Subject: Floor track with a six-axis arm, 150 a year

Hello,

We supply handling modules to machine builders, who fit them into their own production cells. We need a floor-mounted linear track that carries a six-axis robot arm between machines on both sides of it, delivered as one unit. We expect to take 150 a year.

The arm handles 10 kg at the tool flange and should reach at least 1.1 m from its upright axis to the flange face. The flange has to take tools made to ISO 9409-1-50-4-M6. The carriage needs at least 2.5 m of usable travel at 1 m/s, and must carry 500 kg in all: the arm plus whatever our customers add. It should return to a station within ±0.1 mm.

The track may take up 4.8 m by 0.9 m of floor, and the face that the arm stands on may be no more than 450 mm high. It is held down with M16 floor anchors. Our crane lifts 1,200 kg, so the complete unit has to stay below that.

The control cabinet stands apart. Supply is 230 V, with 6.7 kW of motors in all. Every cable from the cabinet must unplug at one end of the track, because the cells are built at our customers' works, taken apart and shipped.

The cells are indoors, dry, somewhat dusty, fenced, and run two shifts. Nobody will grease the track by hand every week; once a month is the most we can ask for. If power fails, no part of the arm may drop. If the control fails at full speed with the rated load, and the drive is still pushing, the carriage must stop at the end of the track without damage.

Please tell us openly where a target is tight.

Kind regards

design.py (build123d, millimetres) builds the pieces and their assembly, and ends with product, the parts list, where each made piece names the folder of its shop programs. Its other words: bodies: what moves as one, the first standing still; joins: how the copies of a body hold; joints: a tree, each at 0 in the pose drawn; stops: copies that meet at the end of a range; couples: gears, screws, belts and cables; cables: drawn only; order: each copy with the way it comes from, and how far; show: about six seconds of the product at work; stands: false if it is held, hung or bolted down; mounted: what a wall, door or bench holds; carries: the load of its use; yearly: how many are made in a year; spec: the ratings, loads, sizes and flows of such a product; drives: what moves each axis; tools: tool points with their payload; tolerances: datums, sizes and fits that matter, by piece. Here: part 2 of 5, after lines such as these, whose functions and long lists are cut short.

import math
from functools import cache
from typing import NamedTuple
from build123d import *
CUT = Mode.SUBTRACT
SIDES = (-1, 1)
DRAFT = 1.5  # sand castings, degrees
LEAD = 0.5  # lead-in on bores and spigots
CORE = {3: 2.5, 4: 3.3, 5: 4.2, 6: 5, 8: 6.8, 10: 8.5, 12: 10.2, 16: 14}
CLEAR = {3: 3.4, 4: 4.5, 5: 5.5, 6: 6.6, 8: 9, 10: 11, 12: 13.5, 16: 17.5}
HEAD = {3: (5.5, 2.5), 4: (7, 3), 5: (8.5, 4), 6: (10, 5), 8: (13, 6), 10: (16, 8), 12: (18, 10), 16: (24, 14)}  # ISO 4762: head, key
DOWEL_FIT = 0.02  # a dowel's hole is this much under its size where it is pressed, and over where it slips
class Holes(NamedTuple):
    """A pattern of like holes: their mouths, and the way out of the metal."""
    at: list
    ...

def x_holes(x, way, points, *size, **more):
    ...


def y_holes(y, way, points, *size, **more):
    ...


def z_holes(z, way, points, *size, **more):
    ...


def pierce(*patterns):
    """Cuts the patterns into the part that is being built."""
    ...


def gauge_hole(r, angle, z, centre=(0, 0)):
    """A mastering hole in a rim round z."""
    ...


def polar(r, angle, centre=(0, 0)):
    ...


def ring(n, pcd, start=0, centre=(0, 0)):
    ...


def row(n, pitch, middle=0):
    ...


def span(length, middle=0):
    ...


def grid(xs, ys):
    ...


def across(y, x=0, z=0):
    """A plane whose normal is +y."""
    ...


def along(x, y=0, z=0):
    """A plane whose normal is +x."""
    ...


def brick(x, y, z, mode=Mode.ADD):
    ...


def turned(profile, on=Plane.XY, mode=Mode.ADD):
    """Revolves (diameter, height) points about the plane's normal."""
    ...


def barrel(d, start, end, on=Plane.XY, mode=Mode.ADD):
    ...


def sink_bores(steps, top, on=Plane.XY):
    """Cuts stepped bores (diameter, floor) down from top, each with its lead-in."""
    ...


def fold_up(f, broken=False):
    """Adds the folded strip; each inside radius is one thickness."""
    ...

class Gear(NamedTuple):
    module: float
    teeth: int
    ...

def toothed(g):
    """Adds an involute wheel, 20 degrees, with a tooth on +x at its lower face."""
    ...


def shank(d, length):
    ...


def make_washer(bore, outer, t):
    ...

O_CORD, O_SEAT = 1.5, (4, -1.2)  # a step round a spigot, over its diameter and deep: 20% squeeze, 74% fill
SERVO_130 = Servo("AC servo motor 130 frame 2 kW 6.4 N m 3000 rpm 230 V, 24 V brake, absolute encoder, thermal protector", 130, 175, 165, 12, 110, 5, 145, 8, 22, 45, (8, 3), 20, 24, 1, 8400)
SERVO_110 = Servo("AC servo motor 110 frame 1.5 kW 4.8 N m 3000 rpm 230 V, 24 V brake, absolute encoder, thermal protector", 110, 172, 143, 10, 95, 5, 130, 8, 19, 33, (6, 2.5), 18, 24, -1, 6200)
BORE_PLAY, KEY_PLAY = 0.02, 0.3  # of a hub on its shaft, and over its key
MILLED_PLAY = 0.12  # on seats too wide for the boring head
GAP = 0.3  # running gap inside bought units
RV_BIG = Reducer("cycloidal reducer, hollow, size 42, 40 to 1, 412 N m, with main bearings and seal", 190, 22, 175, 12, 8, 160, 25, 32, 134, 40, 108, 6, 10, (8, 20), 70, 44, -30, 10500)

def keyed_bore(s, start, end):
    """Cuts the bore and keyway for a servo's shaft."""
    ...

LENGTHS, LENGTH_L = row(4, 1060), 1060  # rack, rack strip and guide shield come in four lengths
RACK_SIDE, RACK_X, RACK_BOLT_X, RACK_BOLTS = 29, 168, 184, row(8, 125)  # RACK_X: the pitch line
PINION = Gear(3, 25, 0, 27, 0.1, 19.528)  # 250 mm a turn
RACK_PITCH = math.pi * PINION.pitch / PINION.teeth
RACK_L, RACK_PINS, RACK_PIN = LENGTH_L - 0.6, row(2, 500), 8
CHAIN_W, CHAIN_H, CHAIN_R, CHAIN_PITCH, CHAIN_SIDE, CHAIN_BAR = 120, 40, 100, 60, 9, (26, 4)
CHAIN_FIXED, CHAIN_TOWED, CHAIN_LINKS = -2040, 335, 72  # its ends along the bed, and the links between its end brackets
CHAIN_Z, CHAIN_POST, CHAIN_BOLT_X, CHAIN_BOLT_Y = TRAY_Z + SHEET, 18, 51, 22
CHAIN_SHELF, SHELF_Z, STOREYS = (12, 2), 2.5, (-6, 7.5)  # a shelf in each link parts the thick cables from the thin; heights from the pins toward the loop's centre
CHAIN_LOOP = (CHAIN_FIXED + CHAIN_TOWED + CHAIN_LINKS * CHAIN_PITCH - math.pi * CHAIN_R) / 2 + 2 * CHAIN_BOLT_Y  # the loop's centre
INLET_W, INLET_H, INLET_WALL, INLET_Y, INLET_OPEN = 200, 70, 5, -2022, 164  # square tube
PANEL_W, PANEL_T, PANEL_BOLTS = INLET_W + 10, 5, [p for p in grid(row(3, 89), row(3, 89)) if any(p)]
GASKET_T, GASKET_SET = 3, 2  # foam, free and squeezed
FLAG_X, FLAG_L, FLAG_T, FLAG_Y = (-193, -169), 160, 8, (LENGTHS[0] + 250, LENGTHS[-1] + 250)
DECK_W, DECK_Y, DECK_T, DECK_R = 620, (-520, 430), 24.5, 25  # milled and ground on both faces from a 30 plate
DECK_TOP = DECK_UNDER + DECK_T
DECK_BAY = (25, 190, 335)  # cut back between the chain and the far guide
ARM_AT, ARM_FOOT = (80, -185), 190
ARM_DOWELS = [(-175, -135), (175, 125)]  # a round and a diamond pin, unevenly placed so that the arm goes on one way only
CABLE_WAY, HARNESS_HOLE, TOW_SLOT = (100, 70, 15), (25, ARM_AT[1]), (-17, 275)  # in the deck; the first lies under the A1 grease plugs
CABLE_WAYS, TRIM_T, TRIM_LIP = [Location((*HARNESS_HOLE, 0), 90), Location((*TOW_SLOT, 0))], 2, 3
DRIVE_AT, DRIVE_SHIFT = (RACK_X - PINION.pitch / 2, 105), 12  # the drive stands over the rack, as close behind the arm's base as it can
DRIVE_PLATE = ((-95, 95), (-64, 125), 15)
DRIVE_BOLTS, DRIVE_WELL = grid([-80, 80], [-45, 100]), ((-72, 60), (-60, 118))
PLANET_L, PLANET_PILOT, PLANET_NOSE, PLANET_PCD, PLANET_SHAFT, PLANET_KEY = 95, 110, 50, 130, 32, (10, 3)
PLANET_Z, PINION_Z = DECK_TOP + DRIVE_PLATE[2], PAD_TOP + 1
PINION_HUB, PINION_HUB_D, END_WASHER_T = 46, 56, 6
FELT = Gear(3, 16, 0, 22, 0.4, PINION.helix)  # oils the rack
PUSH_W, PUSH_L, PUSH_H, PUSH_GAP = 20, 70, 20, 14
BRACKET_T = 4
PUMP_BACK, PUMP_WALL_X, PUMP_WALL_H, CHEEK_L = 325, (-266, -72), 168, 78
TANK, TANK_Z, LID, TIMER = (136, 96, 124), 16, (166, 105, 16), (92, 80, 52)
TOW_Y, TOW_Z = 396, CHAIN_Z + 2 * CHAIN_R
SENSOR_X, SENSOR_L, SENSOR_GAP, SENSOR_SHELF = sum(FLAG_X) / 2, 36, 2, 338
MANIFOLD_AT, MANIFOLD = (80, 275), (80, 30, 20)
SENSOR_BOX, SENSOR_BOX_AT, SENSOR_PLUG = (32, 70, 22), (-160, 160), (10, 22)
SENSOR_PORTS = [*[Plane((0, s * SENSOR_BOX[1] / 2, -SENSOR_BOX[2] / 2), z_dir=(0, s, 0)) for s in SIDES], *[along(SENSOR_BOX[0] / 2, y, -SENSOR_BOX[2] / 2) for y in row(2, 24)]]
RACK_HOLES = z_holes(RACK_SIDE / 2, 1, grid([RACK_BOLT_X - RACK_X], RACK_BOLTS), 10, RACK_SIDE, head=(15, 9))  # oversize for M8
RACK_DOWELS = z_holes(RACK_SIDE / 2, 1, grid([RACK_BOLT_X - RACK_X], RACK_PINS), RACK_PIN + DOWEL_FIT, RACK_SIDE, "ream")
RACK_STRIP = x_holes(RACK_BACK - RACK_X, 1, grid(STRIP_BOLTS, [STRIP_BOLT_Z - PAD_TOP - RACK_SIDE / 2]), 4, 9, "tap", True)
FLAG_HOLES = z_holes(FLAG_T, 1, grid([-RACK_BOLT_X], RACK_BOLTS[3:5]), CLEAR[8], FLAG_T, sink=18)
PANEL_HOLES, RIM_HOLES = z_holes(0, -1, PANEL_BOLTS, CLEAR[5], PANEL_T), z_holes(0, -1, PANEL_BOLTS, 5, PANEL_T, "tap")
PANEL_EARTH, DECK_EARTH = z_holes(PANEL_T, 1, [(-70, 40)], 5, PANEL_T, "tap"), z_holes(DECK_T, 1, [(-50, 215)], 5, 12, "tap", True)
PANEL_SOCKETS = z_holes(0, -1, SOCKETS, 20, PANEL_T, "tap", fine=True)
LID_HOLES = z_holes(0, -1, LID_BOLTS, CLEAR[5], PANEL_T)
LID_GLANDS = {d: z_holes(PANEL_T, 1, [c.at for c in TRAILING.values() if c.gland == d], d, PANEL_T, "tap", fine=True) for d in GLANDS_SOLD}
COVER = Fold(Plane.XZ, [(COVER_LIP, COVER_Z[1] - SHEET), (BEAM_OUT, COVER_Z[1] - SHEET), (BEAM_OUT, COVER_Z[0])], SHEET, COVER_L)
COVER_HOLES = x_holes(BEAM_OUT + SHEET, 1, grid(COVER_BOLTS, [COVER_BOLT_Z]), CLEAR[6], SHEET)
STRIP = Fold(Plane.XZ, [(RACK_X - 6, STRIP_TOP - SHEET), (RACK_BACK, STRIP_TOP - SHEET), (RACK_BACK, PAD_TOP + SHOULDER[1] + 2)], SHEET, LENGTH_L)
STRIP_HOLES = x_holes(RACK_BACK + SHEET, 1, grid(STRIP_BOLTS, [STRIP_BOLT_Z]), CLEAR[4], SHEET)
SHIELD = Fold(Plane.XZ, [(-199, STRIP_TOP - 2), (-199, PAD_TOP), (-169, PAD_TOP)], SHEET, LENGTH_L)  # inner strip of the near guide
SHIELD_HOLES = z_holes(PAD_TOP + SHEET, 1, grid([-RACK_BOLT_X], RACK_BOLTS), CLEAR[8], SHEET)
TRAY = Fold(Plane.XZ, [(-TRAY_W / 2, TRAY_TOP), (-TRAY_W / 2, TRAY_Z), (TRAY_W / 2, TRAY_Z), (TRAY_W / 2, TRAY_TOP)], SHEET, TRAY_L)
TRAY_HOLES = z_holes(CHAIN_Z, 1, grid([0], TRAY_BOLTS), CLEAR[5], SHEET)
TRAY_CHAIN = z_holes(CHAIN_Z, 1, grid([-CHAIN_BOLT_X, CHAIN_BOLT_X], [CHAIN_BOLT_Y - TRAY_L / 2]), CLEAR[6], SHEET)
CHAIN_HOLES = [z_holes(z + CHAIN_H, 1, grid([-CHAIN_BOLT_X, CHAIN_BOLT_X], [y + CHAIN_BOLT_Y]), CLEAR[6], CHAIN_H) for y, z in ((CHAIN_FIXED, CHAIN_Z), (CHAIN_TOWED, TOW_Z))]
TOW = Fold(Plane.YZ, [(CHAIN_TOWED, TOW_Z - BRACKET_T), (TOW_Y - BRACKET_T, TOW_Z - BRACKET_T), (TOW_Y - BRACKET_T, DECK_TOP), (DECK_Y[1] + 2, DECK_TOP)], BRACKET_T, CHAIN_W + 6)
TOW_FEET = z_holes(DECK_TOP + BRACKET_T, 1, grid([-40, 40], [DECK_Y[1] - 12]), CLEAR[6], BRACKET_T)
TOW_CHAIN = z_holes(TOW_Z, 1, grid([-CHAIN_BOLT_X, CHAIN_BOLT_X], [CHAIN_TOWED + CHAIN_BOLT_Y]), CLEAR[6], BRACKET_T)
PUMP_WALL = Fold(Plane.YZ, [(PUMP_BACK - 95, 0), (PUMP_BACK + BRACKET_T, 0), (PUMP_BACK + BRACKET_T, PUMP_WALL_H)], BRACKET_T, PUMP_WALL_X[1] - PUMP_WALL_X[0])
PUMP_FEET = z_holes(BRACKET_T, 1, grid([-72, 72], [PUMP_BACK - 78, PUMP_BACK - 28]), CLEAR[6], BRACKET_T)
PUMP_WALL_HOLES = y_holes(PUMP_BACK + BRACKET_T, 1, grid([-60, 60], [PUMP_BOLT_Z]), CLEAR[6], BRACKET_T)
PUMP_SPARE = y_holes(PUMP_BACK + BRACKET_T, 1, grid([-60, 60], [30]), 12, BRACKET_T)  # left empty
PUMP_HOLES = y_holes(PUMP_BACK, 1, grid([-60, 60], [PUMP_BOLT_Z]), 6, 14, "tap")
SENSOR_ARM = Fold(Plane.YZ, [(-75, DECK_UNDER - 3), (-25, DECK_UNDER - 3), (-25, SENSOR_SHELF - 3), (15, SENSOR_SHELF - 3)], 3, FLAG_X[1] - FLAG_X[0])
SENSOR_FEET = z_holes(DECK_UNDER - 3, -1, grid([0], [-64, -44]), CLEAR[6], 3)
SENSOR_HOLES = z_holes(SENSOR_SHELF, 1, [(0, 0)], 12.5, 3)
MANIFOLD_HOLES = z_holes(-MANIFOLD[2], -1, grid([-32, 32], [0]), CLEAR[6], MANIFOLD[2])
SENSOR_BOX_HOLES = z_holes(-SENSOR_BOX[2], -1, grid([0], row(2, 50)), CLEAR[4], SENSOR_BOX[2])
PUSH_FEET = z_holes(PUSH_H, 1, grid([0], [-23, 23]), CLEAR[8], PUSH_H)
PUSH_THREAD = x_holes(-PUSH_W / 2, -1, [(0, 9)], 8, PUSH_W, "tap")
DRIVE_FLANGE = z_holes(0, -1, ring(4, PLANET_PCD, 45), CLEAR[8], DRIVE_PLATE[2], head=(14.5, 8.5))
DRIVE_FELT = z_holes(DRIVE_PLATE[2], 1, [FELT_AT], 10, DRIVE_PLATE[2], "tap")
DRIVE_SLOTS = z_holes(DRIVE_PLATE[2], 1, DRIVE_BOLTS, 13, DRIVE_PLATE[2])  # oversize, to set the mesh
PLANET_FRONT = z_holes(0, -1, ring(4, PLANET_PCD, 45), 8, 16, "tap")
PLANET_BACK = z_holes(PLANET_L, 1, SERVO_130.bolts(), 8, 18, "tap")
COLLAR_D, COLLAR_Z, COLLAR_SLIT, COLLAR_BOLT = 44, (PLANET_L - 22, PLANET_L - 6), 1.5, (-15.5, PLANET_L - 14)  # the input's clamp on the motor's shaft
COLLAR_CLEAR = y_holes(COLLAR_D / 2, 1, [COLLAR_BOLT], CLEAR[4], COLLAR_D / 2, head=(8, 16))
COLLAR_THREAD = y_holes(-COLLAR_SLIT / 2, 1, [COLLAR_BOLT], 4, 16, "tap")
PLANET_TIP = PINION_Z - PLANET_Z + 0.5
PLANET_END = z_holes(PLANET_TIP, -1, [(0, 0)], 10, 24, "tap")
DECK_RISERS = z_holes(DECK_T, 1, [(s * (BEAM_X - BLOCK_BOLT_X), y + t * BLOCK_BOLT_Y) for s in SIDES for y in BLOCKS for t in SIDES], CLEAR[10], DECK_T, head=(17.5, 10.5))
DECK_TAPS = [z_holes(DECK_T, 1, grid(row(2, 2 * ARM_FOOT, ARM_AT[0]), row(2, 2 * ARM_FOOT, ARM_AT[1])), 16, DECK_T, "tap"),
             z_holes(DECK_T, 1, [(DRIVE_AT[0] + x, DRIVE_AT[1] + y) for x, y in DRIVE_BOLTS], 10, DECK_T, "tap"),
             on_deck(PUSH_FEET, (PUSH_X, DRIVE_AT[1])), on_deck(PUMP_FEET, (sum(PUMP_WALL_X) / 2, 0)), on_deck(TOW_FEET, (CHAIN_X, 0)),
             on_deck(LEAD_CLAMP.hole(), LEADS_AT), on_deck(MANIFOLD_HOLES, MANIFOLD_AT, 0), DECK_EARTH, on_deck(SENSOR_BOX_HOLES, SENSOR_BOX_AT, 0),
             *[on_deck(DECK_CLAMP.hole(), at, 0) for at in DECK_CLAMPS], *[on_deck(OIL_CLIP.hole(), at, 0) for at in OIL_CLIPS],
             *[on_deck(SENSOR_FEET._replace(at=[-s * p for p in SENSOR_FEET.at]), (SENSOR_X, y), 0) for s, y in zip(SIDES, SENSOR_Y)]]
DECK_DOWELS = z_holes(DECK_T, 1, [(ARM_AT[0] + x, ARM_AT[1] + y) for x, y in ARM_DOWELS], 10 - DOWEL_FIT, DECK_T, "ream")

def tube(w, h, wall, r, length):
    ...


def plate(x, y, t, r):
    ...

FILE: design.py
def make_rack():  # pitch line on x = 0, teeth toward -x, a gap at the middle
    m, lean = PINION.module, math.tan(math.radians(PINION.helix))
    flank = math.tan(math.radians(20)) / math.cos(math.radians(PINION.helix))
    gap = [(-m, -1), (1.25 * m, -1), (1.25 * m, 1), (-m, 1)]
    teeth = [(x, y + s * (RACK_PITCH / 4 + PINION.backlash / 2 - x * flank)) for y in row(round(LENGTH_L / RACK_PITCH) + 3, RACK_PITCH) for x, s in gap]
    with BuildPart() as rack:
        with BuildSketch(Plane((0, -lean * RACK_SIDE, -RACK_SIDE))):
            Polygon(*teeth[::-1], (RACK_SIDE - m, teeth[0][1]), (RACK_SIDE - m, teeth[-1][1]), align=None)
        extrude(amount=2 * RACK_SIDE * math.hypot(1, lean), dir=(0, lean, 1))
        brick((-m, RACK_SIDE - m), span(RACK_L), span(RACK_SIDE), Mode.INTERSECT)
        pierce(RACK_HOLES, RACK_DOWELS, RACK_STRIP)
    return rack.part


def make_guide_cover():
    with BuildPart() as cover:
        fold_up(COVER, broken=True)
        pierce(COVER_HOLES)
    return cover.part


def make_rack_strip():
    with BuildPart() as strip:
        fold_up(STRIP, broken=True)
        pierce(STRIP_HOLES)
    return strip.part


def make_guide_shield():
    with BuildPart() as shield:
        fold_up(SHIELD, broken=True)
        pierce(SHIELD_HOLES)
    return shield.part


def make_chain_tray():
    with BuildPart() as tray:
        fold_up(TRAY, broken=True)
        pierce(TRAY_HOLES, TRAY_CHAIN)
    return tray.part


def make_limit_flag():
    with BuildPart() as flag:
        plate((FLAG_X[0] - 2, FLAG_X[1]), span(FLAG_L), FLAG_T, 2)
        pierce(FLAG_HOLES)
    return flag.part


class Bulkhead(NamedTuple):
    """A rectangular housing of series B with its insert, long on y, and where it sits in the panel."""
    long: float
    at: tuple
    wide: float = 43
    flange: float = 4

    def cutout(self):
        return self.wide - 8, self.long - 28

    def bolts(self, centre=(0, 0)):
        return grid(row(2, self.wide - 11, centre[0]), row(2, self.long - 10, centre[1]))

    def holes(self):
        return z_holes(self.flange, 1, self.bolts(), CLEAR[4], self.flange)


POWER, SIGNAL = Bulkhead(140, (-32, -8)), Bulkhead(93, (20, -31))  # sizes 24B and 10B
PANEL_BULKHEADS = z_holes(0, -1, POWER.bolts(POWER.at) + SIGNAL.bolts(SIGNAL.at), 4, PANEL_T, "tap")


def make_socket_panel():
    with BuildPart() as panel:
        plate(span(PANEL_W), span(PANEL_W), PANEL_T, 12)
        with BuildSketch():
            for b in (POWER, SIGNAL):
                with Locations(b.at):
                    RectangleRounded(*b.cutout(), 2)
        extrude(amount=PANEL_T, mode=CUT)
        pierce(PANEL_HOLES, PANEL_SOCKETS, PANEL_BULKHEADS, PANEL_EARTH)
    return panel.part


def make_socket_box():
    with BuildPart() as box:
        tube(INLET_W, INLET_W, INLET_WALL, 2 * INLET_WALL, INLET_H)
    return box.part


def make_socket_box_lid():
    with BuildPart() as lid:
        plate(span(PANEL_W), span(PANEL_W), PANEL_T, 12)
        pierce(LID_HOLES, *LID_GLANDS.values())
    return lid.part


def panel_frame(t):
    with BuildSketch() as outline:
        RectangleRounded(PANEL_W, PANEL_W, 12)
        RectangleRounded(INLET_OPEN, INLET_OPEN, 6, mode=CUT)
    extrude(outline.sketch, t)


def make_socket_box_rim():
    with BuildPart() as rim:
        panel_frame(PANEL_T)
        pierce(RIM_HOLES)
    return rim.part


def make_panel_gasket():
    with BuildPart() as gasket:
        panel_frame(GASKET_T)
        pierce(PANEL_HOLES)
    return gasket.part


LUG_T, LUG_END = 0.8, (18, 0, 2.7)


def make_earth_lug():
    with BuildPart() as lug:
        barrel(10, 0, LUG_T)
        brick((0, LUG_END[0]), span(5), (0, LUG_T))
        barrel(5, 8, LUG_END[0], along(0, *LUG_END[1:]))
        barrel(CLEAR[5], 0, LUG_T, mode=CUT)
    return lug.part


SOCKET_IN, SOCKET_OUT = 14, 24


def make_socket():  # keyed M23 receptacle; its M20 thread points to -z
    with BuildPart() as socket:
        with BuildSketch():
            RegularPolygon(13, 6, major_radius=False)
        extrude(amount=5)
        barrel(20, -SOCKET_IN, 0)
        barrel(23, 5, SOCKET_OUT)
        barrel(19, 10, SOCKET_OUT, mode=CUT)
        brick((8, 10), span(2), (10, SOCKET_OUT))
    return socket.part


def make_bulkhead_socket(b):  # its terminals point to -z
    insert_w, insert_l = [side - 3 for side in b.cutout()]
    with BuildPart() as socket:
        plate(span(b.wide), span(b.long), b.flange, 3)
        plate(span(b.wide), span(b.cutout()[1] + 8), SOCKET_OUT, 4)
        brick(span(insert_w), span(insert_l), (-SOCKET_IN, 0))
        brick(span(insert_w), span(insert_l), (10, SOCKET_OUT), CUT)
        brick((insert_w / 2 - 2, insert_w / 2), span(4, insert_l / 4), (10, SOCKET_OUT))  # key
        pierce(b.holes())
    return socket.part


def chain_run(end, z, holes, bend=0):
    """From an end bracket to the loop, and round it by the bend."""
    middle, (bar, thick) = CHAIN_Z + CHAIN_H / 2 + CHAIN_R, CHAIN_BAR
    links = [Pos(0, CHAIN_LOOP - (k + 0.5) * CHAIN_PITCH, z + CHAIN_H / 2) * Rot(bend, 0, 0) for k in range(int((CHAIN_LOOP - end - 2 * CHAIN_BOLT_Y) / CHAIN_PITCH))]
    count = round(math.radians(bend) * CHAIN_R / CHAIN_PITCH)
    links += [Pos(0, CHAIN_LOOP, middle) * Rot((k + 0.5) * bend / count, 0, 0) * Pos(0, 0, -CHAIN_R) for k in range(count)]
    with BuildPart() as chain:
        with BuildSketch(Plane.YZ) as band:
            if bend:
                with Locations((CHAIN_LOOP, middle)):
                    Circle(CHAIN_R + CHAIN_H / 2)
                    Circle(CHAIN_R - CHAIN_H / 2, mode=CUT)
                    Rectangle(2 * CHAIN_R, 3 * CHAIN_R, align=(Align.MAX, Align.CENTER), mode=CUT)
            with Locations((end, z)):
                Rectangle(CHAIN_LOOP - end, CHAIN_H, align=Align.MIN)
        for s in SIDES:
            extrude(band.sketch.moved(Pos(s * (CHAIN_W - CHAIN_SIDE) / 2, 0, 0)), CHAIN_SIDE / 2, both=True)
        with Locations(*[link * Pos(0, 0, rise) for link in links for rise in (thick / 2 + 3.5 - CHAIN_H / 2, CHAIN_H / 2 - thick / 2 - 1.5)]):  # crossbars
            Box(CHAIN_W - CHAIN_SIDE, bar, thick)
        with Locations(*[link * Pos(0, 0, SHELF_Z) for link in links]):
            Box(CHAIN_W - CHAIN_SIDE, *CHAIN_SHELF)
        with Locations(*[link * Pos(s * CHAIN_W / 2, CHAIN_PITCH / 4, 0) * Rot(0, 90, 0) for link in links for s in SIDES]):  # the pins' eyes
            Cylinder(7, 3, mode=CUT)
        brick(span(CHAIN_W), (end, end + 2 * CHAIN_BOLT_Y), (z, z + CHAIN_H))
        brick(span(CHAIN_W - 2 * CHAIN_POST), (end, end + 2 * CHAIN_BOLT_Y), (z + 2 * thick, z + CHAIN_H - 1.5 * thick), CUT)
        pierce(holes)
    return chain.part


def make_chain_lower():  # the drag chain's part that lies in the tray
    return chain_run(CHAIN_FIXED, CHAIN_Z, CHAIN_HOLES[0])


def make_chain_upper():  # its loop and the part that the carriage tows
    return chain_run(CHAIN_TOWED, TOW_Z, CHAIN_HOLES[1], 180)


def make_carriage_plate():
    with BuildPart() as deck:
        with BuildSketch() as outline:
            with Locations((0, sum(DECK_Y) / 2)):
                Rectangle(DECK_W, DECK_Y[1] - DECK_Y[0])
            with Locations((DECK_BAY[0], DECK_BAY[2])):
                Rectangle(DECK_BAY[1] - DECK_BAY[0], DECK_Y[1] - DECK_BAY[2], align=Align.MIN, mode=CUT)
            fillet(outline.vertices(), DECK_R)
            with Locations(*CABLE_WAYS):
                RectangleRounded(*CABLE_WAY, mode=CUT)
            with Locations(tuple(c + sum(s) / 2 for c, s in zip(DRIVE_AT, DRIVE_WELL))):
                RectangleRounded(*[b - a for a, b in DRIVE_WELL], 15, mode=CUT)
        extrude(amount=DECK_T)
        pierce(DECK_RISERS, DECK_DOWELS, *DECK_TAPS)
    return deck.part


def make_edge_trim():  # a rubber channel round a cable way
    long, wide, r = CABLE_WAY
    with BuildPart() as trim:
        for grow, start, end in ((TRIM_LIP, -TRIM_T, 0), (0, 0, DECK_T), (TRIM_LIP, DECK_T, DECK_T + TRIM_T)):
            with BuildSketch(Plane.XY.offset(start)):
                RectangleRounded(long + 2 * grow, wide + 2 * grow, r + grow)
                RectangleRounded(long - 2 * TRIM_T, wide - 2 * TRIM_T, r - TRIM_T, mode=CUT)
            extrude(amount=end - start)
    return trim.part


def make_drive_plate():
    with BuildPart() as mount:
        plate(*DRIVE_PLATE, 12)
        sink_bores([(PLANET_PILOT + MILLED_PLAY, 0)], DRIVE_PLATE[2])
        pierce(DRIVE_FLANGE, DRIVE_FELT, DRIVE_SLOTS)
    return mount.part

def make_push_block():
    with BuildPart() as block:
        brick(span(PUSH_W), span(PUSH_L), (0, PUSH_H))
        pierce(PUSH_FEET, PUSH_THREAD)
    return block.part


def make_planetary_case():  # 110 pilot, 130 bolt circle; the motor's side is a bright square housing
    side = SERVO_130.side
    with BuildPart() as case:
        plate(span(120), span(120), 18, 12)
        barrel(112, 18, PLANET_L - 36)
        with BuildSketch(Plane.XY.offset(PLANET_L)):
            RectangleRounded(side, side, 10)
        extrude(amount=-36)
        turned([(0, -PLANET_NOSE), (PLANET_PILOT - 2, -PLANET_NOSE), (PLANET_PILOT - 0.02, 1 - PLANET_NOSE), (PLANET_PILOT - 0.02, 0), (0, 0)])
        barrel(SERVO_130.pilot + 0.04, PLANET_L - 6, PLANET_L, mode=CUT)
        barrel(COLLAR_D + 0.1, 0, PLANET_L, mode=CUT)
        barrel(84.2, 4, 42, mode=CUT)
        barrel(45.1, -PLANET_NOSE, 4, mode=CUT)
        pierce(PLANET_FRONT, PLANET_BACK, y_holes(-side / 2, -1, [(-COLLAR_BOLT[0], COLLAR_BOLT[1])], 8, side / 2))
    return case.part


def make_planetary_output():  # planet carrier and keyed shaft
    shoulder = PLANET_TIP - 0.5 + PINION_HUB
    with BuildPart() as shaft:
        turned([(0, PLANET_TIP), (PLANET_SHAFT - 2, PLANET_TIP), (PLANET_SHAFT - 0.02, PLANET_TIP + 1), (PLANET_SHAFT - 0.02, shoulder), (45, shoulder), (45, 4 + GAP), (84, 4 + GAP), (84, 42 - GAP), (0, 42 - GAP)])
        brick((0, PLANET_SHAFT / 2 + PLANET_KEY[1]), span(PLANET_KEY[0] - 0.02), (PLANET_TIP + 3, shoulder - 3))
        barrel(15.1, 14, 42, mode=CUT)
        pierce(PLANET_END)
    return shaft.part


def make_planetary_input():  # sun gear and clamping hub
    with BuildPart() as sun:
        barrel(15, 14 + GAP, 43)
        barrel(COLLAR_D, 43, COLLAR_Z[1])
        keyed_bore(SERVO_130, PLANET_L - SERVO_130.shaft_l - 1, PLANET_L)
        brick((-COLLAR_D, 0), span(COLLAR_SLIT), COLLAR_Z, CUT)
        brick((-COLLAR_D, 0), span(COLLAR_D), (COLLAR_Z[0] - COLLAR_SLIT, COLLAR_Z[0]), CUT)
        pierce(COLLAR_CLEAR, COLLAR_THREAD)
    return sun.part


def make_pinion():
    with BuildPart() as pinion:
        toothed(PINION)
        turned([(0, PINION.end), (PINION_HUB_D, PINION.end), (PINION_HUB_D, PINION_HUB - 1), (PINION_HUB_D - 2, PINION_HUB), (0, PINION_HUB)])
        sink_bores([(PLANET_SHAFT, 0)], PINION_HUB)
        brick((0, PLANET_SHAFT / 2 + PLANET_KEY[1] + KEY_PLAY), span(PLANET_KEY[0]), (0, PINION_HUB), CUT)
    return pinion.part


END_WASHER_HOLE = z_holes(END_WASHER_T, 1, [(0, 0)], CLEAR[10], END_WASHER_T)


def make_end_washer():
    with BuildPart() as washer:
        barrel(46, 0, END_WASHER_T)
        pierce(END_WASHER_HOLE)
    return washer.part


FELT_Z = PINION_Z + 3 - DECK_TOP  # under the drive plate
FELT_FEED = 2  # the oil hole across its axle


def make_felt_gear():
    with BuildPart() as wheel:
        toothed(FELT)
        barrel(12.1, 0, FELT.end, mode=CUT)
    return wheel.part


def make_felt_axle():  # hollow; the oil comes in at the top, and leaves by a cross hole inside the felt
    top = FELT_Z + FELT.end + GAP
    with BuildPart() as axle:
        turned([(3, FELT_Z - 4), (24, FELT_Z - 4), (24, FELT_Z - GAP), (12, FELT_Z - GAP), (12, top), (18, top), (18, 0), (10, 0), (10, DRIVE_PLATE[2] + 6), (3, DRIVE_PLATE[2] + 6)])
        barrel(4, FELT_Z - 4, FELT_Z + 6)
        barrel(FELT_FEED, -FELT.tip / 2, FELT.tip / 2, along(0, 0, FELT_Z + FELT.end / 2), CUT)
    return axle.part


def make_tow_bracket():
    with BuildPart() as bracket:
        fold_up(TOW)
        pierce(TOW_FEET, TOW_CHAIN)
    return bracket.part


def make_pump_bracket():
    with BuildPart() as bracket:
        fold_up(PUMP_WALL)
        pierce(PUMP_FEET, PUMP_WALL_HOLES, PUMP_SPARE)
    return bracket.part


def make_pump_cheek():
    high = PUMP_WALL_H - BRACKET_T
    with BuildPart() as cheek:
        with BuildSketch():
            Polygon((6, 0), (CHEEK_L, 0), (CHEEK_L - 20, high), (0, high), (0, 6), align=None)
        extrude(amount=BRACKET_T)
    return cheek.part


def make_pump_tank():
    with BuildPart() as tank:
        with BuildSketch(Plane((0, PUMP_BACK - LID[1] / 2, TANK_Z))):
            RectangleRounded(TANK[0], TANK[1], 12)
        extrude(amount=TANK[2])
        offset(amount=-3, openings=tank.faces().sort_by(Axis.Z)[-1])
        brick((-34, 34), span(2, PUMP_BACK - (LID[1] + TANK[1]) / 2), (TANK_Z + 12, TANK_Z + TANK[2] - 18))  # rating plate
    return tank.part


def make_pump_head():
    y, z = PUMP_BACK - LID[1] / 2, TANK_Z + TANK[2]
    with BuildPart() as head:
        with BuildSketch(Plane((0, y, z))):
            RectangleRounded(LID[0], LID[1], 14)
        extrude(amount=LID[2])
        with BuildSketch(Plane((0, y - 8, z + LID[2]))):
            RectangleRounded(TIMER[0], TIMER[1], 5)
        extrude(amount=TIMER[2])
        brick(span(70), span(2, y - 8 - TIMER[1] / 2), (z + LID[2] + 12, z + LID[2] + 42), CUT)  # keypad
        for s in SIDES:
            barrel(8, -1, 2, across(y - 8 - TIMER[1] / 2, s * 15, z + LID[2] + 34))  # its two keys
            barrel(7, TANK_Z + 50, z, Plane((s * (TANK[0] / 2 - 12), y - TANK[1] / 2 + 12, 0)))  # level switch and return pipe
        barrel(26, 0, 18, Plane((-62, y + 14, z + LID[2])))  # filler cap
        barrel(16, 0, 14, Plane((66, y - 20, z + LID[2])))  # outlet
        barrel(76, TANK_Z + 14, z, Plane((0, y, 0)))  # the gear pump, down in the oil
        pierce(PUMP_HOLES)
    return head.part


def make_sensor_bracket():
    with BuildPart() as bracket:
        fold_up(SENSOR_ARM)
        pierce(SENSOR_FEET, SENSOR_HOLES)
    return bracket.part


def make_sensor():
    with BuildPart() as sensor:
        barrel(12, 0, SENSOR_L)
    return sensor.part


def make_sensor_box():  # with its four M8 plugs
    with BuildPart() as box:
        brick(span(SENSOR_BOX[0]), span(SENSOR_BOX[1]), (-SENSOR_BOX[2], 0))
        fillet(box.edges().filter_by(Axis.Z), 3)
        for port in SENSOR_PORTS:
            barrel(SENSOR_PLUG[0], 0, SENSOR_PLUG[1], port)
        pierce(SENSOR_BOX_HOLES)
    return box.part


def make_manifold():
    with BuildPart() as block:
        brick(span(MANIFOLD[0]), span(MANIFOLD[1]), (-MANIFOLD[2], 0))
        pierce(MANIFOLD_HOLES)
    return block.part


# ================================================================ the arm: x forward, y to the upper arm's side, z up from the deck
A2_AT, UPPER_L, ELBOW_RISE, FORE_L, FLANGE_DROP = (90, 562), 560, 115, 480, 105
YAW, LEAN, DIP = 205, 44, 3


def drafted(outline, start, end, on=Plane.XY, mode=Mode.ADD, taper=DRAFT):
    """Extrudes a flat outline from start to end, narrowing by the draft."""
    with BuildSketch(on.offset(start)) as section:
        add(outline)
    extrude(section.sketch, end - start, taper=taper, mode=mode)


COVER_WALL, COVER_SEAT, MOULD_DRAFT = 3, 4, 1
COVER_FILLET, SHUT_OFF = COVER_WALL / 2, 3  # where walls meet inside; the lean of a rim on which the mould shuts


class Cover(NamedTuple):
    """A moulded cover with its rim on z = 0. Its screws lie in notches that open toward the given angles."""
    outline: object  # gives the sketch for an inset
    high: float
    edge: float
    bolts: list
    angles: list
    screw: int
    blend: float = COVER_FILLET  # inside, round the notches
    flank: float = 0  # there their sides run straight so much further, to carry that blend

    def holes(self):
        return z_holes(COVER_SEAT, 1, self.bolts, CLEAR[self.screw], COVER_SEAT)


def creases(body):
    """The edges above the rim at which two faces meet at an angle."""
    def sharp(edge):
        normals = [face.normal_at(edge @ 0.5) for face in body.faces() if edge in face.edges()]
        return normals[0].get_angle(normals[-1]) > 10
    return body.edges().filter_by(lambda edge: edge.center().Z > COVER_SEAT and sharp(edge))


def cover_body(c, inset=0):
    """The cover's outside, or with its wall as the inset the room under it."""
    wide = HEAD[c.screw][0] + 1.5 + 2 * inset
    with BuildPart() as body:
        drafted(c.outline(inset), 0, c.high - inset, taper=MOULD_DRAFT)
        fillet(body.faces().sort_by(Axis.Z)[-1].edges(), c.edge - inset)
        for bolt, angle in zip(c.bolts, c.angles):
            with BuildSketch(mode=Mode.PRIVATE) as notch:
                with Locations(polar(15, angle, bolt)):
                    if c.flank:
                        RectangleRounded(30 + wide, wide, wide / 2 - c.flank, angle)
                    else:
                        SlotCenterToCenter(30, wide, angle)
            drafted(notch.sketch, 0 if inset else COVER_SEAT, c.high + 1, mode=CUT, taper=-MOULD_DRAFT / 2)
        if inset and c.blend:
            fillet(creases(body.part), c.blend)
    return body.part


def hollow_cover(c):
    with BuildPart() as cover:
        add(cover_body(c))
        add(cover_body(c, COVER_WALL), mode=CUT)
        pierce(c.holes())
    return cover.part


# ---------------------------------------------------------------- base and A1
BASE_D, BASE_H, BASE_WALL, BASE_DRAFT = 328, 252, 9, 1
BASE_SLOPE = math.tan(math.radians(BASE_DRAFT))
LOBE_R, LOBE_T, LOBE_SEAT, WAIST, WAIST_R = 40, 27, 25, 178, 230
RIB_D, RIB_PCD, RIB_ANGLES, DOWEL_ANGLES = 24, 294, range(30, 360, 60), (120, 300)
EYE_AT = 160
BOX_PAD_X, BOX_W, BOX_Z, BOX_DEEP = -176, 168, (36, 236), 54
BOX_ON = Plane((BOX_PAD_X + sum(BOX_Z) / 2 * BASE_SLOPE, 0, sum(BOX_Z) / 2), x_dir=(0, -1, 0), z_dir=(-1, 0, BASE_SLOPE))  # on the pad's drafted face
BOX_BOLTS, BOARD_BOLTS, BOARD, BOARD_AT, STANDOFF = grid([-74, 74], [-90, 90]), grid([-44, 44], [-26, 26]), (100, 64, 1.6), (0, 46), 8
BOX_WAYS, BUSH_D, BUSH_L = grid(row(4, 30), [-75]), 25, 12  # A1's leads out, power in, signals in, harness out
# The arm plugs in at two keyed, touch-proof terminal blocks: the motors' phases on one side of the box, 24 V and the encoders on the other.
TERMINALS, TERMINAL_AT, TERMINAL_EAR = (62, 34, 32), grid(row(2, 80), [-11]), (76, 4)
TERMINAL_HOLES = z_holes(TERMINAL_EAR[1], 1, grid(row(2, 69), [0]), CLEAR[3], TERMINAL_EAR[1])
A1_SEAT, MOTOR_OFF, MOTOR_FACE, GEAR_ROOM = 245, 80, -59, (130, -47)  # from the reducer's seat
CENTRE_GEAR, MOTOR_GEAR = Gear(2, 60, 0, 16, 0.1), Gear(2, 20, 10, 27, 0.1)
CENTRE_GEAR_Z, MOTOR_GEAR_HUB, GEAR_PILOT = -44, 33, 2
CASE_D, CASE_Z, CASE_BOSS_D, CASE_PAD, CASE_PLINTH = 320, (7, 25), 208, (114, 146), (4, 3)
SLEEVE_D, SLEEVE_BORE, SLEEVE_L, SLEEVE_RIM, SLEEVE_PRESS = 42, 35, 116, (48, 3), 0.08
A1_SEAL, SEAL_SEAT = (40, 62, 7), 7.5  # DIN 3760, on the sleeve


def on_box(points, *size, **more):
    return Holes([BOX_ON.from_local_coords(p) for p in points], BOX_ON.z_dir, *size, **more)


BASE_FEET = z_holes(LOBE_T, 1, grid(row(2, 2 * ARM_FOOT), row(2, 2 * ARM_FOOT)), CLEAR[16], LOBE_T, head=(34, LOBE_T - LOBE_SEAT))
BASE_EYES = z_holes(LOBE_T, 1, grid(row(2, 2 * EYE_AT), row(2, 2 * EYE_AT)), 10, LOBE_T, "tap", head=(28, LOBE_T - LOBE_SEAT))
BASE_DOWELS = z_holes(0, -1, ARM_DOWELS, 10 + DOWEL_FIT, 15, "jig", True)
BASE_TOP = z_holes(BASE_H, 1, [polar(RIB_PCD / 2, a) for a in RIB_ANGLES], 10, 22, "tap", True)
BASE_PINS = z_holes(BASE_H, 1, [polar(RIB_PCD / 2, a) for a in DOWEL_ANGLES], 8 - DOWEL_FIT, 12, "ream", True)
BASE_EARTH = on_box([(-68, -66)], 5, 12, "tap", True)
BASE_BOX = [on_box(BOX_BOLTS, 5, 12, "tap", True), on_box([(x, y + BOARD_AT[1]) for x, y in BOARD_BOLTS], 3, 8, "tap", True), on_box(BOX_WAYS, BUSH_D, 35), BASE_EARTH,
            on_box([(x + p.X, y) for x, y in TERMINAL_AT for p in TERMINAL_HOLES.at], 3, 8, "tap", True)]


def foot_outline():
    with BuildSketch() as foot:
        RectangleRounded(2 * (ARM_FOOT + LOBE_R), 2 * (ARM_FOOT + LOBE_R), LOBE_R)
        with PolarLocations(WAIST + WAIST_R, 4):
            Circle(WAIST_R, mode=CUT)
        fillet(foot.vertices().filter_by(lambda v: min(abs(v.X), abs(v.Y)) < ARM_FOOT - 1), 40)
    return foot.sketch


def base_skin(bottom=0, top=BASE_H):
    with BuildPart() as skin:
        drafted(foot_outline(), 0, LOBE_T, taper=BASE_DRAFT)
        turned([(0, 0), (BASE_D, 0), (BASE_D - 2 * top * BASE_SLOPE, top), (0, top)])
        fillet(skin.edges().filter_by_position(Axis.Z, LOBE_T - 0.1, LOBE_T + 0.1), 4)
        with BuildSketch(mode=Mode.PRIVATE) as pad:
            with Locations((BOX_PAD_X + 30, 0)):
                RectangleRounded(60, BOX_W + 10, 4)
        drafted(pad.sketch, 0, BOX_Z[1] + 4, taper=BASE_DRAFT)
        if bottom:
            drafted(foot_outline(), 0, bottom, taper=BASE_DRAFT)
    return skin.part


def base_room(bottom=0, top=BASE_H):
    bore = lambda z: BASE_D - 2 * BASE_WALL - 2 * z * BASE_SLOPE
    with BuildPart() as room:
        turned([(0, bottom), (bore(bottom), bottom), (bore(top), top), (0, top)])
        for a in (*RIB_ANGLES, *DOWEL_ANGLES):  # ribs that take the screws and dowels
            with BuildSketch(Plane.XY.offset(bottom).rotated((0, 0, a))):
                with Locations((RIB_PCD / 2 + RIB_D / 2, 0)):
                    SlotOverall(2 * RIB_D, RIB_D)
            extrude(amount=top - bottom, mode=CUT)
    return room.part


def make_base():
    with BuildPart() as base:
        add(base_skin())
        add(base_room(), mode=CUT)
        pierce(BASE_FEET, BASE_EYES, BASE_DOWELS, BASE_TOP, BASE_PINS, *BASE_BOX)
    return base.part


def make_eye_bolt():  # DIN 580 M10
    with BuildPart() as eye:
        turned([*shank(10, 17), (10, 0), (25, 0), (25, 3.6), (6, 8), (0, 8)])
        with Locations(Location((0, 0, 22.5), (90, 0, 0))):
            Torus(17.5, 5)
    return eye.part


def box_outline(inset=0):
    with BuildSketch() as outline:
        RectangleRounded(BOX_W - 2 * inset, BOX_Z[1] - BOX_Z[0] - 2 * inset, 10 - inset)
    return outline.sketch


BOX_COVER = Cover(box_outline, BOX_DEEP, 5, BOX_BOLTS, [225, 135, 315, 45], 5, blend=0)


def make_junction_box():
    return hollow_cover(BOX_COVER)


def make_box_gasket():
    with BuildPart() as gasket:
        with BuildSketch():
            add(box_outline())
            RectangleRounded(BOX_W - 10, BOX_Z[1] - BOX_Z[0] - 10, 38, mode=CUT)
        extrude(amount=GASKET_T)
        pierce(BOX_COVER.holes())
    return gasket.part


def make_terminals(poles):  # a header with two rows of spring terminals, and its latched plug
    long, wide, high = TERMINALS
    with BuildPart() as block:
        plate(span(TERMINAL_EAR[0]), span(12), TERMINAL_EAR[1], 2)
        brick(span(long), span(wide), (0, high / 2))
        brick(span(long - 2), span(wide), (high / 2, high))
        pitch = (long - 2) / (poles // 2)
        with Locations(*[(x, s * wide / 2, z) for x in row(poles // 2, pitch) for s in SIDES for z in (high / 4, 3 * high / 4)]):  # the wires' funnels
            Box(0.6 * pitch, 3, 4, mode=CUT)
        pierce(TERMINAL_HOLES)
    return block.part


BOARD_PLUGS = {"Brake lines": (-22, -25), "Brakes": (-22, -13), "Encoder backup": (28, -14)}  # the first pin of each
BOARD_HOLES = z_holes(BOARD[2], 1, BOARD_BOLTS, 3.2, BOARD[2])
CELL_AT = (43, 13.5)  # the plus pin of the cell's holder
CELL_PEGS = z_holes(BOARD[2], 1, [(CELL_AT[0] - 2.75, CELL_AT[1] - 6), (CELL_AT[0] - 49.25, CELL_AT[1] + 6)], 2.65, BOARD[2])


def make_board():  # encoder backup cell, brake fuse and a surge clamp for each brake
    with BuildPart() as board:
        brick(span(BOARD[0]), span(BOARD[1]), (0, BOARD[2]))
        pierce(BOARD_HOLES, CELL_PEGS)
    return board.part


def make_spacer():
    with BuildPart() as spacer:
        turned([(3.2, 0), (6, 0), (6, STANDOFF), (3.2, STANDOFF)])
    return spacer.part


HARNESS_D, MAIN_LEADS, ELBOW_LEADS = 18, ((-4.5, 8), (5.5, 5)), ((-3.5, 7), (4.5, 5))  # offset and diameter of a motor's two leads


def make_bush(*leads):  # slit rubber, pushed into its hole
    with BuildPart() as bush:
        turned([(0, 2), (BUSH_D + 4, 2), (BUSH_D + 4, 0), (BUSH_D + 0.6, 0), (BUSH_D + 0.6, 2 - BUSH_L), (BUSH_D - 1, -BUSH_L), (0, -BUSH_L)])
        pierce(*[z_holes(2, 1, [(x, 0)], d, BUSH_L + 2) for x, d in leads])
    return bush.part


# A1, A2 and A3 each end on a buffered pin, 3 degrees beyond the controller's limits.
RANGES, STOP_R = {"A1": (-193, 143), "A2": (-107, 49), "A3": (-67, 104)}, {"A1": 122, "A2": 126, "A3": 103}
STOP_PIN, STOP_RING = 12, 26


def make_stop_ring():  # stretched over the pin's head
    return make_washer(HEAD[STOP_PIN][0] - 0.4, STOP_RING, STOP_PIN)


# The A1 and A2 drives share one pocket: z = 0 is the reducer's seat, and the motor lies toward +x.
# An O-ring round each spigot, and on A1 a shaft seal round the cable sleeve, keep the grease in.
# Two motor screws and the plugs reach into it, and are set with thread sealant; the output faces get flange sealant.
MODULE_CORE = [(RV_BIG.outer + 4, 0), (RV_BIG.body + MILLED_PLAY, -RV_BIG.depth - 0.5), GEAR_ROOM]
MODULE_BORES = [MODULE_CORE[0], (RV_BIG.body + O_SEAT[0], O_SEAT[1]), *MODULE_CORE[1:]]
MOTOR_BORES = [(SERVO_110.pilot + O_SEAT[0], O_SEAT[1]), (SERVO_110.pilot + 0.04, -6.5), (50, -34)]  # from the motor's face inward
MOTOR_BACK = Plane((MOTOR_OFF, 0, MOTOR_FACE), x_dir=(1, 0, 0), z_dir=(0, 0, -1))
MODULE_BOLTS = z_holes(0, 1, RV_BIG.bolts(), 8, 20, "tap", True, run_out=2)  # two end over the pinion's pocket, and must stay shut against its grease
MODULE_MOTOR = z_holes(MOTOR_FACE, -1, SERVO_110.bolts((MOTOR_OFF, 0)), 8, 13, "tap", True)
MODULE_PORTS = z_holes(MOTOR_FACE, -1, grid([-35], [-42, 42]), 8, GEAR_ROOM[1] - MOTOR_FACE, "tap")  # grease in and out
CASE_BOLTS = z_holes(CASE_Z[1], 1, [polar(RIB_PCD / 2, a) for a in RIB_ANGLES], CLEAR[10], CASE_Z[1] - CASE_Z[0], head=(17.5, 10.5))
CASE_PINS = z_holes(CASE_Z[1], 1, [polar(RIB_PCD / 2, a) for a in DOWEL_ANGLES], 8 + DOWEL_FIT, CASE_Z[1] - CASE_Z[0], "ream")
CASE_STOP = z_holes(CASE_Z[1], 1, [(-STOP_R["A1"], 0)], STOP_PIN, CASE_Z[1] - CASE_Z[0], "tap")
CASE_GAUGE_AT = 0
CASE_GAUGE = gauge_hole(CASE_D / 2 + 0.3, CASE_GAUGE_AT, sum(CASE_Z) / 2)


def moved(h, on):
    return h._replace(at=[on.from_local_coords(p) for p in h.at], out=on.from_local_coords(h.out) - on.origin)


def case_outline(grow=0):
    with BuildSketch() as boss:
        with Locations((MOTOR_OFF, 0)):
            RectangleRounded(CASE_PAD[0] + 2 * grow, CASE_PAD[0] + 2 * grow, 20 + grow)
        Circle(CASE_BOSS_D / 2 + grow)
        fillet(boss.vertices().filter_by(lambda v: abs(Vector(v).length - CASE_BOSS_D / 2 - grow) < 0.01 and abs(v.Y) > 1), 30 - grow)
    return boss.sketch


def gear_case_skin(stock=0):
    with BuildPart() as skin:
        turned([(0, CASE_Z[0]), (CASE_D + 1, CASE_Z[0]), (CASE_D, CASE_Z[1] + stock), (0, CASE_Z[1] + stock)])
        drafted(case_outline(), CASE_Z[0], MOTOR_FACE - stock, taper=BASE_DRAFT)
        drafted(case_outline(CASE_PLINTH[0]), CASE_Z[0], CASE_Z[0] - CASE_PLINTH[1], taper=0)
    return skin.part


def make_gear_case():
    with BuildPart() as case:
        add(gear_case_skin())
        sink_bores([*MODULE_BORES, (SLEEVE_D, MOTOR_FACE)], CASE_Z[1])
        sink_bores(MOTOR_BORES, 0, MOTOR_BACK)
        pierce(MODULE_BOLTS, MODULE_MOTOR, MODULE_PORTS, CASE_BOLTS, CASE_PINS, CASE_STOP, CASE_GAUGE)
    return case.part


CENTRE_GEAR_HOLES = z_holes(0, -1, ring(6, 57), CLEAR[5], CENTRE_GEAR.end - GEAR_PILOT, head=(9.5, 5.5))


def make_centre_gear():
    with BuildPart() as gear:
        toothed(CENTRE_GEAR)
        sink_bores([(RV_BIG.shaft, CENTRE_GEAR.end - GEAR_PILOT), (RV_BIG.bore, 0)], CENTRE_GEAR.end)
        pierce(CENTRE_GEAR_HOLES)
    return gear.part


MOTOR_GEAR_SET = y_holes(MOTOR_GEAR_HUB / 2, 1, [(0, MOTOR_GEAR.start / 2)], 5, 9, "tap")


def make_motor_pinion():
    with BuildPart() as pinion:
        toothed(MOTOR_GEAR)
        barrel(MOTOR_GEAR_HUB, 0, MOTOR_GEAR.start)
        keyed_bore(SERVO_110, 0, MOTOR_GEAR.end)
        pierce(MOTOR_GEAR_SET)
    return pinion.part


def make_cable_sleeve():  # pressed into the gear case; keeps the harness off the turning gear, and is the seal's journal
    (rim, t), d = SLEEVE_RIM, A1_SEAL[0]
    end = SLEEVE_L - t
    with BuildPart() as sleeve:
        turned([(SLEEVE_BORE + 2, -t), (rim, -t), (rim, 0), (SLEEVE_D + SLEEVE_PRESS, 0), (SLEEVE_D + SLEEVE_PRESS, 11), (d, 13), (d, end - 4), (d - 3, end),
                (SLEEVE_BORE + 1, end), (SLEEVE_BORE, end - 0.5), (SLEEVE_BORE, 1 - t)])
    return sleeve.part


# ---------------------------------------------------------------- turret and A2
TURRET_D, TURRET_Z, TURRET_FLOOR, TURRET_WALL = 320, (272, 296), 305, 10
A1_FACE, PILOT = A1_SEAT + RV_BIG.out_z, 4
ARM_INNER, ARM_THICK = 172, 103
A2_SEAT, MOTOR_SWING = ARM_INNER + PILOT - RV_BIG.out_z, 25
A2_ON = Plane((A2_AT[0], A2_SEAT, A2_AT[1]), x_dir=(-math.sin(math.radians(MOTOR_SWING)), 0, -math.cos(math.radians(MOTOR_SWING))), z_dir=(0, 1, 0))
A2_WALL, A2_BARREL_D, A2_BARREL = A2_SEAT + MOTOR_FACE, 214, (102, 166)
SKIRT = [(296, -154, 154, -154, 154, 2), (340, -140, 164, -112, 150, 2.3), (400, -112, 176, -34, 146, 3), (470, -62, 182, 36, 140, 4.5)]  # z, x0, x1, y0, y1, fullness
OVERHANG = [(170, 297), (10, 304), (170, 498)]  # y and z: under the A2 housing the neck leans out from its front strut
DRUM_AT, DRUM_D, DRUM_END, DRUM_BACK, NECK_D, DRUM_ANGLES = (45, 466), 214, -104, 18, 152, (10, 120, 170)
DRUM_ON = Plane((DRUM_AT[0], A2_WALL, DRUM_AT[1]), x_dir=(1, 0, 0), z_dir=(0, -1, 0))
DRUM_BOLTS = [polar(99, a) for a in DRUM_ANGLES]
DRUM_STEP, DRUM_RIBS = (82, 1.5), (15, 3)  # the step's height and depth; the ribs beyond it, and their width
DRUM_LEDGE = 24, 58  # the turret's ledge under the drum's axis, and its length
DRUM_TOE, DRUM_TOE_H = [(-136, -29), (-110, -29), (-110, -9), (-117, -4.5)], 16  # eases the neck's rim where the skirt runs along the pull
STRUT, STRUT_Y = [(150, 456), (176, 456), (196, 548), (150, 548)], (100, 122)  # the front strut runs on into the A2 housing
BOSS_AT, BOSS_D, BOSS_END, BOSS_BORE, MOTOR_ROOM = (72, 356), 76, 226, 36, 164
TURRET_BOLTS = z_holes(TURRET_FLOOR, 1, RV_BIG.out_bolts(), CLEAR[10], TURRET_FLOOR - A1_FACE, head=(19, 2))
TURRET_UNDER = [(RV_BIG.outer + 10, PILOT - A1_FACE), (RV_BIG.out_d + MILLED_PLAY, -A1_FACE), (A1_SEAL[1], -A1_FACE - SEAL_SEAT), (RV_BIG.bore + 6, -TURRET_FLOOR - 0.1)]
UNDERSIDE = Plane((0, 0, 0), x_dir=(1, 0, 0), z_dir=(0, 0, -1))
A2_MOTOR_BACK = Plane(A2_ON.from_local_coords(MOTOR_BACK.origin), x_dir=A2_ON.x_dir, z_dir=(0, -1, 0))
TURRET_DRUM = moved(z_holes(0, 1, DRUM_BOLTS, 5, 7.5, "tap", True), DRUM_ON)
TURRET_THROUGH = moved(z_holes(0, 1, DRUM_BOLTS[-1:], CORE[5], DRUM_BACK), DRUM_ON)  # the last of them is drilled through
CLAMP_SPAN, HARNESS_CLAMP_T, TURRET_LUG = 84, 8, 210
TURRET_CLAMP = z_holes(TURRET_FLOOR, 1, ring(2, CLAMP_SPAN, 90), 5, 10, "tap", True)
TURRET_EARTH = z_holes(TURRET_FLOOR, 1, [polar(CLAMP_SPAN / 2, TURRET_LUG)], 5, 10, "tap", True)
GLAND_BOLT_PCD = 58
TURRET_GLAND = y_holes(BOSS_END, 1, ring(3, GLAND_BOLT_PCD, 90, BOSS_AT), 4, 10, "tap", True)
TURRET_PIN = z_holes(A1_FACE, -1, RV_BIG.pin_at(), RV_BIG.pin_fit(), RV_BIG.pin_seat() + LEAD, "ream", True)
TURRET_GAUGES = [gauge_hole(TURRET_D / 2, CASE_GAUGE_AT - 180, TURRET_Z[0] + 10), moved(gauge_hole(A2_BARREL_D / 2, 180, 125), across(0, *A2_AT))]
# The A1 pin runs in a groove under the turret and meets its ends; the A2 pin meets two lugs on the A2 housing.
GROOVE_W, GROOVE_DEEP = STOP_RING + 4, 12
GROOVE_ENDS = [180 - YAW - RANGES["A1"][k] + s * math.degrees(2 / STOP_R["A1"]) for k, s in ((1, 1), (0, -1))]
A2_LUG, A2_LUG_Y = [(96, 0), (137, 0), (137, 16), (80, 62), (70, 40)], (140, 165)  # outward, and away from the pin


def oval(x0, x1, y0, y1, n):
    """A closed section between an ellipse (n = 2) and a rectangle."""
    bulge = lambda v: math.copysign(abs(v) ** (2 / n), v)
    with BuildSketch() as section:
        with BuildLine():
            Spline(*[((x0 + x1 + (x1 - x0) * bulge(round(c, 9))) / 2, (y0 + y1 + (y1 - y0) * bulge(round(s, 9))) / 2) for c, s in ring(24, 2)], periodic=True)
        make_face()
    return section.sketch


@cache
def skirt(inset=0):
    with BuildPart() as body:
        for z, x0, x1, y0, y1, n in SKIRT:
            lift = {SKIRT[0][0]: TURRET_FLOOR - z if inset > 0 else -1, SKIRT[-1][0]: -inset}.get(z, 0)
            with BuildSketch(Plane.XY.offset(z + lift)):
                add(oval(x0 + inset, x1 - inset, y0 + 1.4 * inset, y1 - inset, n))
        loft()
    return body.part


def turret_neck():
    with BuildPart() as overhang:
        with BuildSketch(Plane.YZ) as hollow:
            Polygon(*OVERHANG[::-1], align=None)
            fillet(hollow.vertices().sort_by(Axis.X)[0], 6)
        extrude(amount=TURRET_D, both=True)
        barrel(NECK_D + 10, 0, A2_AT[1], mode=CUT)  # the column round A1 stays
    return skirt() - overhang.part


def turret_room():
    (y0, z0), (y1, z1) = OVERHANG[1:]
    return skirt(TURRET_WALL).solid().split(Plane((0, y0, z0), z_dir=(0, z0 - z1, y1 - y0)).offset(TURRET_WALL))


def a2_block(stock=0):
    """The housing of the A2 drive, and the wall that the drum closes on."""
    with BuildPart() as block:
        turned([(0, A2_WALL), (A2_BARREL_D - 50, A2_WALL), (A2_BARREL_D, A2_BARREL[0]), (A2_BARREL_D, A2_BARREL[1] + stock), (0, A2_BARREL[1] + stock)], across(0, *A2_AT))
        with BuildSketch(A2_ON.offset(MOTOR_FACE - stock)):
            with Locations((MOTOR_OFF, 0)):
                RectangleRounded(CASE_PAD[0] + 10, CASE_PAD[0] + 10, 22)
        extrude(amount=44 + stock)
        with BuildSketch(Plane.XZ.offset(-A2_WALL)):
            with Locations(DRUM_AT):
                Circle(DRUM_D / 2)
                with Locations((0, -12)):
                    Rectangle(DRUM_D, DRUM_D, align=(Align.CENTER, Align.MAX), mode=CUT)
        extrude(amount=-DRUM_BACK)
        with BuildSketch(Plane.XZ.offset(-STRUT_Y[0])):
            Polygon(*STRUT, align=None)
        extrude(amount=STRUT_Y[0] - STRUT_Y[1])
        for end, s in zip(RANGES["A2"], SIDES):
            with BuildSketch(across(A2_LUG_Y[0], *A2_AT)) as lug:
                with Locations(Rot(0, 0, LEAN - 90 + end)):
                    Polygon(*[(r, s * (STOP_RING / 2 + off)) for r, off in A2_LUG[::s]], align=None)
                fillet(lug.vertices().filter_by(lambda v: Vector(v).length > STOP_R["A2"]), 4)
            extrude(amount=A2_LUG_Y[1] - A2_LUG_Y[0])
    return block.part


def turret_casting(stock=0):
    with BuildPart() as turret:
        barrel(TURRET_D, TURRET_Z[0] - stock, TURRET_Z[1])
        fillet(turret.faces().sort_by(Axis.Z)[-1].edges(), 4)
        add(turret_neck())
        turned([(0, 15), (BOSS_D + 8, 15), (BOSS_D, BOSS_END + stock), (0, BOSS_END + stock)], across(0, *BOSS_AT))
        add(turret_room(), mode=CUT)
        barrel(DRUM_D - 14, DRUM_END, 45, across(0, *DRUM_AT), CUT)
        barrel(MOTOR_ROOM, 0, A2_WALL - DRUM_END, A2_MOTOR_BACK, CUT)
        brick(span(DRUM_D + 20, DRUM_AT[0]), (0, A2_WALL), (DRUM_AT[1] - DRUM_LEDGE[0], A2_AT[1]), CUT)
        barrel(NECK_D - 10, TURRET_FLOOR, DRUM_AT[1], mode=CUT)
        barrel(BOSS_BORE, 10, BOSS_END + stock, across(0, *BOSS_AT), CUT)
        add(a2_block(stock))
    return turret.part

def make_turret():
    with BuildPart() as turret:
        add(turret_casting())
        sink_bores(TURRET_UNDER, -TURRET_Z[0], UNDERSIDE)
        with BuildSketch(Plane.XY.offset(TURRET_Z[0])):
            SlotArc(Edge.make_circle(STOP_R["A1"], start_angle=GROOVE_ENDS[0], end_angle=GROOVE_ENDS[1]), GROOVE_W)
        extrude(amount=GROOVE_DEEP, mode=CUT)
        sink_bores(MODULE_BORES, A2_BARREL[1] - A2_SEAT, A2_ON)
        sink_bores(MOTOR_BORES, 0, A2_MOTOR_BACK)
        pierce(TURRET_BOLTS, *[moved(h, A2_ON) for h in (MODULE_BOLTS, MODULE_MOTOR, MODULE_PORTS)], TURRET_DRUM, TURRET_THROUGH, TURRET_GLAND, TURRET_CLAMP, TURRET_EARTH,
               TURRET_PIN, *TURRET_GAUGES)
    return turret.part


HARNESS_CLAMP_HOLES = z_holes(HARNESS_CLAMP_T, 1, ring(2, CLAMP_SPAN, 90), CLEAR[5], HARNESS_CLAMP_T)


def make_harness_clamp():  # its bush grips the harness, which twists between here and the base's wall
    with BuildPart() as clamp:
        with BuildSketch():
            SlotCenterToCenter(CLAMP_SPAN, 20, 90)
            Circle(BUSH_D / 2 + 8)
            Circle(BUSH_D / 2, mode=CUT)
        extrude(amount=HARNESS_CLAMP_T)
        pierce(HARNESS_CLAMP_HOLES)
    return clamp.part


def drum_outline(inset=0):
    with BuildSketch() as outline:
        Circle(DRUM_D / 2 - inset)
    return outline.sketch


DRUM_COVER = Cover(drum_outline, A2_WALL - DRUM_END, 14, DRUM_BOLTS, DRUM_ANGLES, 5)


def drum_shell():
    (start, deep), (count, wide), end = DRUM_STEP, DRUM_RIBS, DRUM_COVER.high
    d = lambda z: DRUM_D - 2 * (deep + z * math.tan(math.radians(MOULD_DRAFT)))
    with BuildPart() as step:
        turned([(d(start), start), (DRUM_D, start), (DRUM_D, end), (d(end), end)])
        for k in range(count):
            with BuildSketch(mode=Mode.PRIVATE) as rib:
                with PolarLocations(DRUM_D / 2, 1, DRUM_ANGLES[0] + 360 / count * k):
                    Rectangle(20, wide)
            drafted(rib.sketch, end, 0, mode=CUT, taper=-MOULD_DRAFT)
    return cover_body(DRUM_COVER) - step.part


def drum_room(wall):
    start, deep = DRUM_STEP
    lower = DRUM_COVER._replace(flank=2)
    upper = lower._replace(outline=lambda inset: drum_outline(inset + deep), edge=DRUM_COVER.edge - deep)
    with BuildPart() as room:
        add(cover_body(lower, wall))
        split(bisect_by=Plane.XY.offset(start - wall), keep=Keep.BOTTOM)
        add(cover_body(upper, wall))
    return room.part


def drum_body(inset=0):
    """The drum with the neck that rises round A1."""
    r, flare = NECK_D / 2 - inset, A2_WALL * math.tan(math.radians(MOULD_DRAFT))
    with BuildPart() as body:
        with BuildSketch(Plane((-DRUM_AT[0], 0, A2_WALL), x_dir=(1, 0, 0), z_dir=(0, 1, 0))):
            Circle(r)
            Polygon((-r, 0), (r, 0), (r + flare, A2_WALL), (-r - flare, A2_WALL), align=None)
        extrude(amount=DRUM_D / 2 + 10, both=True)
        split(bisect_by=Plane((0, -inset, 0), z_dir=(0, -1, -flare / A2_WALL)))
        fillet(creases(body.part).filter_by(lambda edge: edge.center().Y > -r), COVER_FILLET + COVER_WALL - inset)
        if inset:
            add(drum_room(inset))
        else:  # the neck is blended into the drum above the step, before the ribs go on, and then below it
            with BuildSketch(mode=Mode.PRIVATE) as half:
                add(drum_outline(DRUM_STEP[1] + 0.1))
                split(bisect_by=Plane.XZ.offset(-COVER_WALL))
            drafted(half.sketch, 0, DRUM_COVER.high - DRUM_COVER.edge, taper=MOULD_DRAFT)
            fillet(body.edges(Select.NEW).filter_by(lambda edge: edge.center().Z > COVER_SEAT), COVER_FILLET)
            add(drum_shell())
            fillet(creases(body.part).sort_by_distance((-DRUM_D / 2, 0, DRUM_STEP[0] / 2))[0], COVER_FILLET)
    return body.part


def drum_landing(air=1):
    """The turret's skirt with some air, as the drum lies on it. It leans where it would run along the mould's pull."""
    lean, (ledge, top) = math.tan(math.radians(SHUT_OFF)), DRUM_LEDGE
    with BuildPart() as landing:
        add(DRUM_ON.to_local_coords(skirt(-air)))
        with BuildSketch(Plane.YZ):
            Polygon((air - ledge + top * lean, 0), (ledge, 0), (ledge, 2 * top), (air - ledge - top * lean, 2 * top), align=None)
        extrude(amount=DRUM_D / 2 + 10, both=True, mode=CUT)
        with BuildSketch(mode=Mode.PRIVATE) as toe:
            Polygon(*DRUM_TOE, align=None)
        drafted(toe.sketch, -air, DRUM_TOE_H, taper=SHUT_OFF)
    return landing.part


def make_drum_cover():  # over the A2 motor and the way up from A1
    with BuildPart() as cover:
        add(drum_body())
        add([drum_body(COVER_WALL), drum_landing()], mode=CUT)
        pierce(DRUM_COVER.holes())
    return cover.part


GLAND_D, GLAND_T, GLAND_NUT, CONDUIT_D = 70, 5, (50, 20), 40
GLAND_SET = [x_holes(s * GLAND_NUT[0] / 2, s, [(0, 13)], 4, (GLAND_NUT[0] - CONDUIT_D) / 2, "tap") for s in SIDES]  # the tips lie in a groove of the conduit
GLAND_HOLES = z_holes(GLAND_T, 1, ring(3, GLAND_BOLT_PCD, -90), CLEAR[4], GLAND_T)
